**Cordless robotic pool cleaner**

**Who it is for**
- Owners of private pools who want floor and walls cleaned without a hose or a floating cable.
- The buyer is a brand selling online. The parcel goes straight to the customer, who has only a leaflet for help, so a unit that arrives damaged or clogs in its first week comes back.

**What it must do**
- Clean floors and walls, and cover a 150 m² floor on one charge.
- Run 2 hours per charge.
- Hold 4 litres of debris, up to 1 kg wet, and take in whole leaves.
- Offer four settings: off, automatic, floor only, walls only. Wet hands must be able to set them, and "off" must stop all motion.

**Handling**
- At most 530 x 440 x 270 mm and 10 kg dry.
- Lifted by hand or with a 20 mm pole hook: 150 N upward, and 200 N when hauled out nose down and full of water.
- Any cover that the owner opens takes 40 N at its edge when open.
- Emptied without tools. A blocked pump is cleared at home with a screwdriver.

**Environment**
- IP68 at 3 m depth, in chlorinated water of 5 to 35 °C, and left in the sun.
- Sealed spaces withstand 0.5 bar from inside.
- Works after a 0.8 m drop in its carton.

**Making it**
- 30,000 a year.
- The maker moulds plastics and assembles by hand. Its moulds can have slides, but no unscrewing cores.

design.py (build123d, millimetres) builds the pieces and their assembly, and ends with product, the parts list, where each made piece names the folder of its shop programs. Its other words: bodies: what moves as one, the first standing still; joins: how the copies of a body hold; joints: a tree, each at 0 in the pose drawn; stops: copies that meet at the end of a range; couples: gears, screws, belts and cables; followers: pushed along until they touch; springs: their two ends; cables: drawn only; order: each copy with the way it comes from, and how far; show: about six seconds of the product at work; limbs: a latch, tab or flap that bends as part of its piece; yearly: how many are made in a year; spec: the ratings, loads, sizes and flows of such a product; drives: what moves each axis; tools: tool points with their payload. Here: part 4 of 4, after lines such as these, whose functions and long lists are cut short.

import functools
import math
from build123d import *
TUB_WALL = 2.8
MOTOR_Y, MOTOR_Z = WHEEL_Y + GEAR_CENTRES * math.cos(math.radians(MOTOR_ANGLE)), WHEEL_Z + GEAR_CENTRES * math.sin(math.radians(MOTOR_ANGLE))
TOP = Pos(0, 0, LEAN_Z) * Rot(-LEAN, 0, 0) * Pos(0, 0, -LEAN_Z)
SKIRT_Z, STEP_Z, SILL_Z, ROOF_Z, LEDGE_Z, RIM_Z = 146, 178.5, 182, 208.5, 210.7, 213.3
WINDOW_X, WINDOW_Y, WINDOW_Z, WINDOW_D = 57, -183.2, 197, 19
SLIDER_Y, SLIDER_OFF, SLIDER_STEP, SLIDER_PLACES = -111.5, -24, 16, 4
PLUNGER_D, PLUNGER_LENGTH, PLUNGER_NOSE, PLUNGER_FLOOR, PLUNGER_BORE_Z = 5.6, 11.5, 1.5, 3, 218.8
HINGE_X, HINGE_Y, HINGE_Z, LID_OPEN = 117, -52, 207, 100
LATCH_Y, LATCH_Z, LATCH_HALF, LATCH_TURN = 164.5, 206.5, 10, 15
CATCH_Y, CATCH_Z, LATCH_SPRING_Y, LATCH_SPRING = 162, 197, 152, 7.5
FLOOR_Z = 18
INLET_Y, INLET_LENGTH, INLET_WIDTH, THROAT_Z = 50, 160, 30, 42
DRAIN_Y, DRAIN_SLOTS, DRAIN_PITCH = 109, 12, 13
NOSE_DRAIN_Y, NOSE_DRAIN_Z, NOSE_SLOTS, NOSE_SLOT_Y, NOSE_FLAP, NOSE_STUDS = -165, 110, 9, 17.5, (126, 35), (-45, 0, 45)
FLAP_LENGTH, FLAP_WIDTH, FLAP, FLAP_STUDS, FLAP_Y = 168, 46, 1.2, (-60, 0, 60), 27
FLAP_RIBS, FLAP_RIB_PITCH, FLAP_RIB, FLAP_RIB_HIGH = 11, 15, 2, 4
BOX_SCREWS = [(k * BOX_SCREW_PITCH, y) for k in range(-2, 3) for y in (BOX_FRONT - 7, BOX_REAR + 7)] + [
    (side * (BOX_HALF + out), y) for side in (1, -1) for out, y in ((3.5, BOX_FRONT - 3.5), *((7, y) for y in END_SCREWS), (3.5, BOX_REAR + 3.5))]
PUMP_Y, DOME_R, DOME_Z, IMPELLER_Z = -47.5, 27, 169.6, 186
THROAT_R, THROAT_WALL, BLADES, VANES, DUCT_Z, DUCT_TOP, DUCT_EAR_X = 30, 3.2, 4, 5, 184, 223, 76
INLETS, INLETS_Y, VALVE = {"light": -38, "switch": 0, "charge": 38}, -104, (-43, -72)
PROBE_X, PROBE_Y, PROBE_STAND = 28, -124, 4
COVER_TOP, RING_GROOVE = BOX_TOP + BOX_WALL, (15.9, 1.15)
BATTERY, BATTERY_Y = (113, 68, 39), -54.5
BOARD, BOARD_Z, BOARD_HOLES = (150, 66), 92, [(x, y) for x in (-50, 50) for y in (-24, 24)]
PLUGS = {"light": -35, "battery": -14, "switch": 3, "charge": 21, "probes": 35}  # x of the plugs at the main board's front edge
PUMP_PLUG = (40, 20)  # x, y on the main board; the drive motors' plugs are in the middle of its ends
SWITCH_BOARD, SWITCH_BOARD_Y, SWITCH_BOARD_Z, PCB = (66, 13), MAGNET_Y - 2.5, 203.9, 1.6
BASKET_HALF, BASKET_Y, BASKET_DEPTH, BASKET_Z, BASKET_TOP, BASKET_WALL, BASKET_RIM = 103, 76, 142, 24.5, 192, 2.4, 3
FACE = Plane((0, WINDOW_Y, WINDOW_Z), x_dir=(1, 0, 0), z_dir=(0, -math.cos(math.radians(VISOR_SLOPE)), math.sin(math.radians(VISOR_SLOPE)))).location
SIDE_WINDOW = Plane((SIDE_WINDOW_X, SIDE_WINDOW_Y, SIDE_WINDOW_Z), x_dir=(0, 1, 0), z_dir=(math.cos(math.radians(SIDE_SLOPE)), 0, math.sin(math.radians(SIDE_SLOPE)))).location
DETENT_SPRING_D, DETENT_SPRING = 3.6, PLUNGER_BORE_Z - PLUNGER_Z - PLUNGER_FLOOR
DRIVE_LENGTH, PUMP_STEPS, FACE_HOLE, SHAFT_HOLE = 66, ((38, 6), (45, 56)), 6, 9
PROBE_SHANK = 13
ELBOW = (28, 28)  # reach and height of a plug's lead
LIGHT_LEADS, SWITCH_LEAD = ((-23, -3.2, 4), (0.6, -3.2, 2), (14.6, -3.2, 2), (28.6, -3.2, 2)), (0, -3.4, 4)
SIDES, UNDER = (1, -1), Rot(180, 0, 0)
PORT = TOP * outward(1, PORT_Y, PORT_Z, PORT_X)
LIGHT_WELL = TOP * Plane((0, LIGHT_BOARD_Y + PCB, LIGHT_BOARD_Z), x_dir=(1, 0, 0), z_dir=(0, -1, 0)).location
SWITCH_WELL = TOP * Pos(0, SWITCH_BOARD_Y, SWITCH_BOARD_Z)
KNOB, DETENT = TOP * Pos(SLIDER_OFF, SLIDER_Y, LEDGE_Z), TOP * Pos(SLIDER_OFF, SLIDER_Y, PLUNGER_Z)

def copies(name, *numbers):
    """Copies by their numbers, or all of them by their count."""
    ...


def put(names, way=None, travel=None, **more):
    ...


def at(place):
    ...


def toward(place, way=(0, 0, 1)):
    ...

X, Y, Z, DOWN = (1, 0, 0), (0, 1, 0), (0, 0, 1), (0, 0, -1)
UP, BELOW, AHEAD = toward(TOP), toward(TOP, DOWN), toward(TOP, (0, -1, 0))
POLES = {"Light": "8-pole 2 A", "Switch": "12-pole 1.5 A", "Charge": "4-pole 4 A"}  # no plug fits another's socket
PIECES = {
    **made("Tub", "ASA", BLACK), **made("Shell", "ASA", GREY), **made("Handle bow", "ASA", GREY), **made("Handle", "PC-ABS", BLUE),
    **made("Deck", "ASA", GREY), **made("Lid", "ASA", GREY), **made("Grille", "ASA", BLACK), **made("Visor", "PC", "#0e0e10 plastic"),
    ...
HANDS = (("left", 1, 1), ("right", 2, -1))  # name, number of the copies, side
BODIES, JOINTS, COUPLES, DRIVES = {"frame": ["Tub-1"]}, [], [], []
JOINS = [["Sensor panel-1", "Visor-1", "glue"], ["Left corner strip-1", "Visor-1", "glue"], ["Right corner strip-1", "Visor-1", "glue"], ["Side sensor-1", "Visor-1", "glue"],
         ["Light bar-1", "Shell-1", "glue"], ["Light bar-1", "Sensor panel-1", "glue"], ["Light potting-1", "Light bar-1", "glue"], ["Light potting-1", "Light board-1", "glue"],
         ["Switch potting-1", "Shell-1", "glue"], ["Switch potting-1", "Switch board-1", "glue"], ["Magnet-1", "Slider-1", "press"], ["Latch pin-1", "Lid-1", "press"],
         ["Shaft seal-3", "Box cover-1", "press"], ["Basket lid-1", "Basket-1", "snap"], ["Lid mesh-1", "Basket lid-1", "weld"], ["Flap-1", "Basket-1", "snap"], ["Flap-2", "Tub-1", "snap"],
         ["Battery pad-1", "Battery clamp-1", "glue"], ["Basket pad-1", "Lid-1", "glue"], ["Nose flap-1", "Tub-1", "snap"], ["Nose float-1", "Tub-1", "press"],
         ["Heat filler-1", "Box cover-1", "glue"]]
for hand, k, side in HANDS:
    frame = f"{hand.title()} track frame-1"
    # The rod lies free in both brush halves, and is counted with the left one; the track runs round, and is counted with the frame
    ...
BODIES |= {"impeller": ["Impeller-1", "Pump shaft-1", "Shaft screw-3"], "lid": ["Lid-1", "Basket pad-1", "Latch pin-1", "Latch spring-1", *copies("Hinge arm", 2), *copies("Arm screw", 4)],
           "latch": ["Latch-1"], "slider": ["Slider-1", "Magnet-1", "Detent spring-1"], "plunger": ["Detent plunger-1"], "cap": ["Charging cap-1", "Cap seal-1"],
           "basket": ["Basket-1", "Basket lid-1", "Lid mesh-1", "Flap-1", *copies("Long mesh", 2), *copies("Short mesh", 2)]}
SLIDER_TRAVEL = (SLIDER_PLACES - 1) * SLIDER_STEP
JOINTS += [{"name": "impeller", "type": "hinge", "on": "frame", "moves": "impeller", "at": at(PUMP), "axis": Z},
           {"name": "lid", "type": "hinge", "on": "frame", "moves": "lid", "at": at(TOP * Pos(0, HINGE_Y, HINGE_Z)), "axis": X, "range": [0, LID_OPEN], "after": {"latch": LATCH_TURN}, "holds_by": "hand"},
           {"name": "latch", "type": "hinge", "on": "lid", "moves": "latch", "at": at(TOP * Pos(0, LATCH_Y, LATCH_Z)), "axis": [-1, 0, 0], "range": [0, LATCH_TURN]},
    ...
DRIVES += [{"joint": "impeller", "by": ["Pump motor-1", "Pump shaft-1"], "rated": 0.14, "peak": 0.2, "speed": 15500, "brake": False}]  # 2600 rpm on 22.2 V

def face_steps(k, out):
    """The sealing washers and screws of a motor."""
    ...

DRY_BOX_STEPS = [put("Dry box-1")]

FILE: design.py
for _, k, side in HANDS:
    out = (side, 0, 0)
    DRY_BOX_STEPS += [put(f"Shaft seal-{k}", out, 12), put([f"Drive motor-{k}", f"Drive shaft-{k}"], path=[[-side * 34, 0, 0], [0, 0, 70]]), *face_steps(k, out)]

DRY_BOX_STEPS += [
    put("Battery-1", Z, 90), put("Battery pad-1", Z, 50), put("Battery clamp-1", Z, 80), put(copies("Clamp screw", 4), Z, 80),
    put("Main board-1", Z, 40), put(copies("Board screw", 4), Z, 40), put("Box gasket-1", Z, 10),
    {"group": "cover", "steps": [put("Box cover-1"), put("Shaft seal-3", Z, 30), put(["Pump motor-1", "Pump shaft-1"], DOWN, 95), *face_steps(3, Z),
                                 put("Heat filler-1", in_place="poured"), put(copies("Inlet seal", 4), Z, 10),
                                 put([*(f"{name} inlet-1" for name in POLES), "Relief valve-1"], Z, 20), put(copies("Lock nut", 4), DOWN, 15),
                                 put(copies("Water probe", 2), Z, 20), put(copies("Probe nut", 2), DOWN, 15)]},
    put("@cover", Z, 30), put(copies("Cover screw", len(BOX_SCREWS)), Z, 25), put("Impeller-1", Z, 25), put("Shaft screw-3", Z, 20)]

TOP_STEPS = [
    put("Shell-1"), put("Switch board-1", BELOW, 70), put("Switch potting-1", in_place="poured"),
    # The sensors go in lead first. Their leads and that of the light plug are soldered to the board before it is potted, and the plug leads the visor into its window.
    {"group": "visor", "steps": [put("Visor-1"), put("Sensor panel-1", toward(TOP * FACE, DOWN), 30), put(copies("Front sensor", 2), toward(TOP * FACE), 20),
                                 put("Side sensor-1", toward(TOP * SIDE_WINDOW), 20), put(["Left corner strip-1", "Right corner strip-1"], UP, 20),
                                 put("Light bar-1", UP, 25), put("Light board-1", toward(LIGHT_WELL, DOWN), 15), put("Light potting-1", in_place="poured")]},
    put("@visor", AHEAD, 170), put(copies("Visor screw", 4), BELOW, 70),
    put("Charging socket-1", path=[[-19, 0, 0], [0, 0, -60]]), put("Socket nut-1", X, 20),  # the socket comes from inside, with its lead and plug behind it
    put("Duct-1", Z, 45),
    {"group": "slider", "steps": [put("Slider-1"), put("Magnet-1", BELOW, 10), put("Detent spring-1", BELOW, 20), put("Detent plunger-1", BELOW, 20)]}, put("@slider", UP, 20),
    put("Grille-1", UP, 30), put(copies("Grille screw", 2), UP, 30),
    {"group": "handle", "steps": [put("Handle bow-1"), put("Handle-1", UP, 35), put(copies("Handle screw", 4), BELOW, 35)]}, put("@handle", UP, 45), put(copies("Bow screw", 6), BELOW, 50),
    {"group": "lid", "steps": [put("Lid-1"), put("Basket pad-1", BELOW, 20), put("Latch spring-1", BELOW, 20), put("Latch-1", toward(TOP, Y), 45), put("Latch pin-1", X, 130),
                               put(copies("Hinge arm", 2), BELOW, 25), put(copies("Arm screw", 4), BELOW, 20), put("Hinge pin-1", X, 20), put("Hinge pin-2", (-1, 0, 0), 20)]},
    # The lid is hooked under its catch, and its pins then swing down into their troughs.
    put("@lid", path=[toward(TOP, (0, -2.5, 0)), toward(TOP, (0, 0, 70))], turn={"at": at(TOP * Pos(0, CATCH_Y, LEDGE_Z)), "axis": [-1, 0, 0], "angle": 2}),
    put("Deck-1", UP, 30), put(copies("Deck screw", 4), BELOW, 70)]

ORDER = [
    put("Tub-1"), put(["Flap-2", "Nose flap-1"], DOWN, 30), put("Inlet skirt-1", DOWN, 15), put(copies("Skirt washer", 4), DOWN, 20), put(copies("Skirt screw", 4), DOWN, 25),
    put("Ballast-1", Z, 180), put(copies("Ballast screw", 2), Z, 180), put("Nose float-1", Z, 90),
    {"group": "dry box", "steps": DRY_BOX_STEPS}, put("@dry box", Z, 180), put(copies("Foot screw", 4), DOWN, 30), put(copies("Top float", 2), Z, 60),
    # The plugs hang on the leads of the upper body, which are long enough to hold it 150 mm over the tub while they are screwed on
    put([f"{name} plug-1" for name in POLES], Z, 40),
    {"group": "basket", "steps": [put("Basket-1"), put("Flap-1", Z, 160), put("Long mesh-1", path=[[0, -10, 0], [0, 0, 150]]), put("Long mesh-2", path=[[0, 10, 0], [0, 0, 150]]),
                                  put("Short mesh-1", path=[[10, 0, 0], [0, 0, 150]]), put("Short mesh-2", path=[[-10, 0, 0], [0, 0, 150]]),
                                  {"group": "basket lid", "steps": [put("Basket lid-1"), put("Lid mesh-1", DOWN, 15)]}, put("@basket lid", Z, 15)]},
    put("@basket", Z, 180), {"group": "top", "steps": TOP_STEPS}, put("@top", Z, 100), put(copies("Shell screw", 6), BELOW, 200)]
for hand, k, side in HANDS:
    out = (side, 0, 0)
    ORDER += [{"group": f"{hand} brush", "steps": [put(f"Brush core-{k}"), put(f"Brush sleeve-{k}", out, 140), put(f"Inner brush hub-{k}", (-side, 0, 0), 30), put(f"Outer brush hub-{k}", out, 30)]},
              {"group": f"{hand} frame", "steps": [put(f"{hand.title()} track frame-1"), put(f"Brush bush-{k}", (-side, 0, 0), 20), put(f"Pinion bush-{k}", out, 30), put(f"@{hand} brush", (-side, 0, 0), 30),
                                                   put(f"Brush pinion-{k}", out, 40), put(f"Brush screw-{k}", out, 40)]},
              put(f"@{hand} frame", out, 160), put(copies("Frame screw", *range(6 * k - 5, 6 * k + 1)), out, 40), *([put("Brush rod-1", (-1, 0, 0), 300)] if k == 1 else []),
              put(f"Motor pinion-{k}", out, 60), put(f"Shaft screw-{k}", out, 60), put(copies("Axle bush", k, k + 2), out, 40), put([f"Wheel-{k}", f"Idler-{k}"], out, 45),
              put(copies("Retaining disc", k, k + 2), out, 20), put(copies("Axle screw", k, k + 2), out, 30), put(f"Track-{k}", in_place="wound"),
              put(f"Hubcap-{k}", out, 20), put(f"Side cover-{k}", out, 30)]
ORDER += [{"group": "cap", "steps": [put("Charging cap-1"), put("Cap seal-1", (-1, 0, 0), 20)]}, put("@cap", X, 20)]


def lead(d, *points):
    """A cable on the frame. A point is a place and a direction, either in the product or, after a location."""
    through = [(at(p[0] * Pos(*p[1])), toward(p[0], p[2])) if len(p) == 3 else (list(p[0]), list(Vector(p[1]).normalized())) for p in points]
    return {"d": d, "finish": "black rubber", "through": [["frame", *point] for point in through]}


def under_cover(name):
    """From the main board's front edge to a socket, in a loop that lets the cover rise 80 mm."""
    x, plug_x = INLETS[name], PLUGS[name]
    return lead(4, ((plug_x, PLUG_Y, PLUG_Z), (0, -1, 0)), ((plug_x, PLUG_Y - 13, PLUG_Z - 13), DOWN), ((plug_x, PLUG_Y - 13, 72), DOWN),
                (((x + plug_x) / 2, PLUG_Y - 26, 58), (x - plug_x, -26, 0)), ((x, PLUG_Y - 39, 72), Z), ((x, INLETS_Y, COVER_TOP - 11), Z))


def from_plug(name, side, *way):
    """A lead of the upper body. It hangs in a loop ahead of the dry box, which lets the upper body rise 150 mm."""
    x, y, z, r = INLETS[name], INLETS_Y - ELBOW[0], COVER_TOP + ELBOW[1], 13
    loop, back = y - 2 * r, x + side * 2 * r
    return lead(4, ((x, y, z), (0, -1, 0)), ((x, y - r, z), (0, -1, 0)), ((x, loop, z - r), DOWN), ((x, loop, 130), DOWN), ((x + side * r, loop, 130 - r), (side, 0, 0)),
                ((back, loop, 130), Z), ((back, loop, 164), Z), *way)


def to_sensor(k, sensor, *way):
    x, y, d = LIGHT_LEADS[k]
    return lead(d, (LIGHT_WELL, (x, y, 0), DOWN), (LIGHT_WELL, (x, y, -7), DOWN), *way, (sensor, (0, 0, -9.2), Z))


PLUG_Y, PLUG_Z = BATTERY_Y - BOARD[1] / 2, BOARD_Z + PCB + 2.6
CABLES = [
    lead(4, ((PLUGS["battery"], BATTERY_Y - BATTERY[1] / 2, 66), (0, -1, 0)), ((PLUGS["battery"], PLUG_Y - 17, 82), Z), ((PLUGS["battery"], PLUG_Y, PLUG_Z + 1.5), Y)),
    *(lead(3.5, ((side * 68, MOTOR_Y + 9, MOTOR_Z + 15), (0, 0.6, 1)), ((side * 68, MOTOR_Y + 20, 104.5), Y), ((side * 81, MOTOR_Y + 33, 103), (side, 0, -0.1)),
           ((side * 93, BATTERY_Y - 11.5, 99.5), (0, 1, -0.2)), ((side * 81, BATTERY_Y, PLUG_Z), (-side, 0, 0)), ((side * BOARD[0] / 2, BATTERY_Y, PLUG_Z), (-side, 0, 0))) for side in SIDES),
    lead(3, ((PUMP_STEPS[1][0] / 2, PUMP_Y, 112), X), ((32.5, PUMP_Y - 10, 112), (0, -1, 0)), ((32.5, PUMP_Y - 24, 112), (0, -1, 0)), ((42.5, PUMP_Y - 34, 112), X),
         ((52.5, PUMP_Y - 24, 112), Y), ((PUMP_PLUG[0] + 3, PUMP_Y + 2, 112), (-0.4, 1, 0)), ((PUMP_PLUG[0], BATTERY_Y + PUMP_PLUG[1], PLUG_Z + 4), DOWN)),
    *(under_cover(name) for name in INLETS),
    from_plug("charge", 1, ((64, -144, 178), Y), ((64, -112, 189), (0, 1, 0.5)), ((82, -94, 196), X), ((112, -94, 196), X), ((128, -80, 186), (0.3, 1, -0.7)), (PORT, (0, 0, -11), Z)),
    from_plug("switch", 1, ((26, -145, 177), Y), ((26, -114, 177), Y), ((13, -101, 177), (-1, 0, 0)), ((0, -114, 177), (0, -1, 0)),
              (SWITCH_WELL, (*SWITCH_LEAD[:2], -18), Z), (SWITCH_WELL, (*SWITCH_LEAD[:2], 0), Z)),
    from_plug("light", -1, ((-51, -158, 177), X), ((-36, -158, 177), X), ((-23, -145, 177), Y), ((-23, -137, 177), Y), ((-23, -124, 190), Z),
              (LIGHT_WELL, (*LIGHT_LEADS[0][:2], -22), Z), (LIGHT_WELL, (*LIGHT_LEADS[0][:2], 0), Z)),
    to_sensor(1, TOP * FACE * Pos(-WINDOW_X, 0), ((-12, -138, 196), (-1, 0, -0.3)), ((-46, -148, 190), (-1, -0.7, -0.1))),
    to_sensor(2, TOP * FACE * Pos(WINDOW_X, 0), ((28, -138, 195), (1, 0, -0.3)), ((51, -153, 190), (0.6, -1, -0.1))),
    to_sensor(3, TOP * SIDE_WINDOW, ((44, -134, 200), (1, 0.3, -0.1)), ((104, -108, 194), (1, 0.3, -0.05))),
    *(lead(1.5, ((side * PROBE_X, PROBE_Y, COVER_TOP + PROBE_STAND - PROBE_SHANK), DOWN), ((side * PROBE_X, PROBE_Y - 2, 64), DOWN), (bottom, way),
           ((PLUGS["probes"] + side, PLUG_Y - 9, 64), Z), ((PLUGS["probes"] + side, PLUG_Y - 9, PLUG_Z - 9), Z), ((PLUGS["probes"] + side, PLUG_Y, PLUG_Z), Y))
      for side, bottom, way in ((1, (34, -112, 51), (0.3, 1, 0)), (-1, (5, -114, 51), (1, 0.4, 0)))),
]

product = {
    "name": "Cordless robotic pool cleaner",
    "yearly": 30000,
    "pieces": PIECES,
    "bodies": BODIES,
    "joins": JOINS,
    "joints": JOINTS,
    "couples": COUPLES,
    "drives": DRIVES,
    "tools": [{"on": "Basket-1", "at": [0, BASKET_Y, 110], "payload_kg": 1}],
    "stops": [{"joint": "lid", "at": 0, "between": ["Lid-1", "Shell-1"]}, {"joint": "lid", "at": LID_OPEN, "between": ["Hinge arm-1", "Shell-1"]},
              {"joint": "latch", "at": 0, "between": ["Latch-1", "Lid-1"]}, {"joint": "latch", "at": LATCH_TURN, "between": ["Latch-1", "Lid-1"]},
              {"joint": "mode", "at": 0, "between": ["Slider-1", "Grille-1"]}, {"joint": "mode", "at": SLIDER_TRAVEL, "between": ["Slider-1", "Grille-1"]},
              {"joint": "basket", "at": 0, "between": ["Basket-1", "Tub-1"]}],
    "followers": [{"joint": "detent", "between": ["Detent plunger-1", "Shell-1"], "toward": -1}],
    "springs": [{"copy": "Latch spring-1", "from": ["latch", at(TOP * Pos(0, LATCH_SPRING_Y, LATCH_Z - 1))], "to": ["lid", at(TOP * Pos(0, LATCH_SPRING_Y, LATCH_Z - 1 + LATCH_SPRING))]},
                {"copy": "Detent spring-1", "from": ["plunger", at(DETENT * Pos(0, 0, PLUNGER_FLOOR))], "to": ["slider", at(DETENT * Pos(0, 0, PLUNGER_FLOOR + DETENT_SPRING))]}],
    "limbs": [{"name": name, "of": copy, "box": [[-FLAP_LENGTH / 2 - 1, 8, -0.1], [FLAP_LENGTH / 2 + 1, FLAP_WIDTH, FLAP + FLAP_RIB_HIGH + 0.1]], "at": [0, y, z], "axis": axis, "range": [0, turn]}
              for name, copy, y, z, axis, turn in (("inlet flap", "Flap-1", FLAP_Y + 8, THROAT_Z + TUB_WALL + FLAP, X, 70), ("drain flap", "Flap-2", DRAIN_Y + 8, FLOOR_Z - FLAP, (-1, 0, 0), 25),
                                                   ("nose flap", "Nose flap-1", NOSE_DRAIN_Y - 8, NOSE_DRAIN_Z - FLAP, X, 30))],
    # Rails. Battery: 22.2 V, 2.5 A on the floor, 2.8 A on walls, fused at 7 A. When off it feeds only a 3.3 V standby regulator and the slider's Hall switches: 10 uA.
    # Charge: 25.2 V, 2.5 A from the socket (charge plug), through a diode and a MOSFET that the controller closes only while the thermistor reads 5 to 45 C.
    # Motor rail: 22.2 V behind a MOSFET that conducts only while the slider stands on auto, floor or wall; off, a dead switch or a broken lead cuts the drives.
    # 5 V, 0.3 A from a step-down converter on the motor rail or the charger: lamps and the motors' Hall sensors. 3.3 V, 0.1 A: logic and range sensors.
    # Each drive motor (0.35 A at work, 1.2 A peak) has an 8-core lead inside the box, and a 2.5 A bridge that the controller commutates from its Hall sensors.
    # The pump (1.7 to 2 A, 3 A peak) has a sensorless driver, which the controller sets up and reads over I2C.
    # The slider's Hall switches come in through the switch plug, lamps and range sensors through the light plug;
    # the thermistor and the water probes, which are pulsed through a capacitor, go to analogue inputs.
    "cables": CABLES,
    "order": ORDER,
    "show": [{"move": {"mode": SLIDER_STEP}, "seconds": 0.5}, {"light": True, "seconds": 0.3},
             {"move": {"left wheel": 240, "right wheel": 240, "impeller": 2160, "inlet flap": 60}, "seconds": 2.2, "steady": True},
             {"move": {"left wheel": 360, "right wheel": 120, "impeller": 3240}, "seconds": 1, "steady": True},
             {"move": {"latch": LATCH_TURN, "mode": 0, "inlet flap": 0}, "seconds": 0.4}, {"move": {"lid": LID_OPEN}, "seconds": 1}, {"move": {"basket": 150}, "seconds": 1}],
    "spec": {"size": [475, 396, 249], "grams": 9000, "volts": 22.2, "watts": 55, "ip": 68, "run_hours": 2,
             "flows": [{"of": "water", "in": [0, INLET_Y, FLOOR_Z + 4], "out": [0, PUMP_Y - 20, DUCT_TOP - 3], "open": {"inlet flap": 70}}],
             "loads": [{"on": "Handle bow-1", "newtons": 150, "way": Z, "at": [0, 226, 185]},
                       {"on": "Handle bow-1", "newtons": 200, "way": Y, "at": [0, 226, 185]},  # hauled out nose down, full of water
                       {"joint": "lid", "newtons": 40}, {"in": "Dry box-1", "bar": 0.5}]},
}
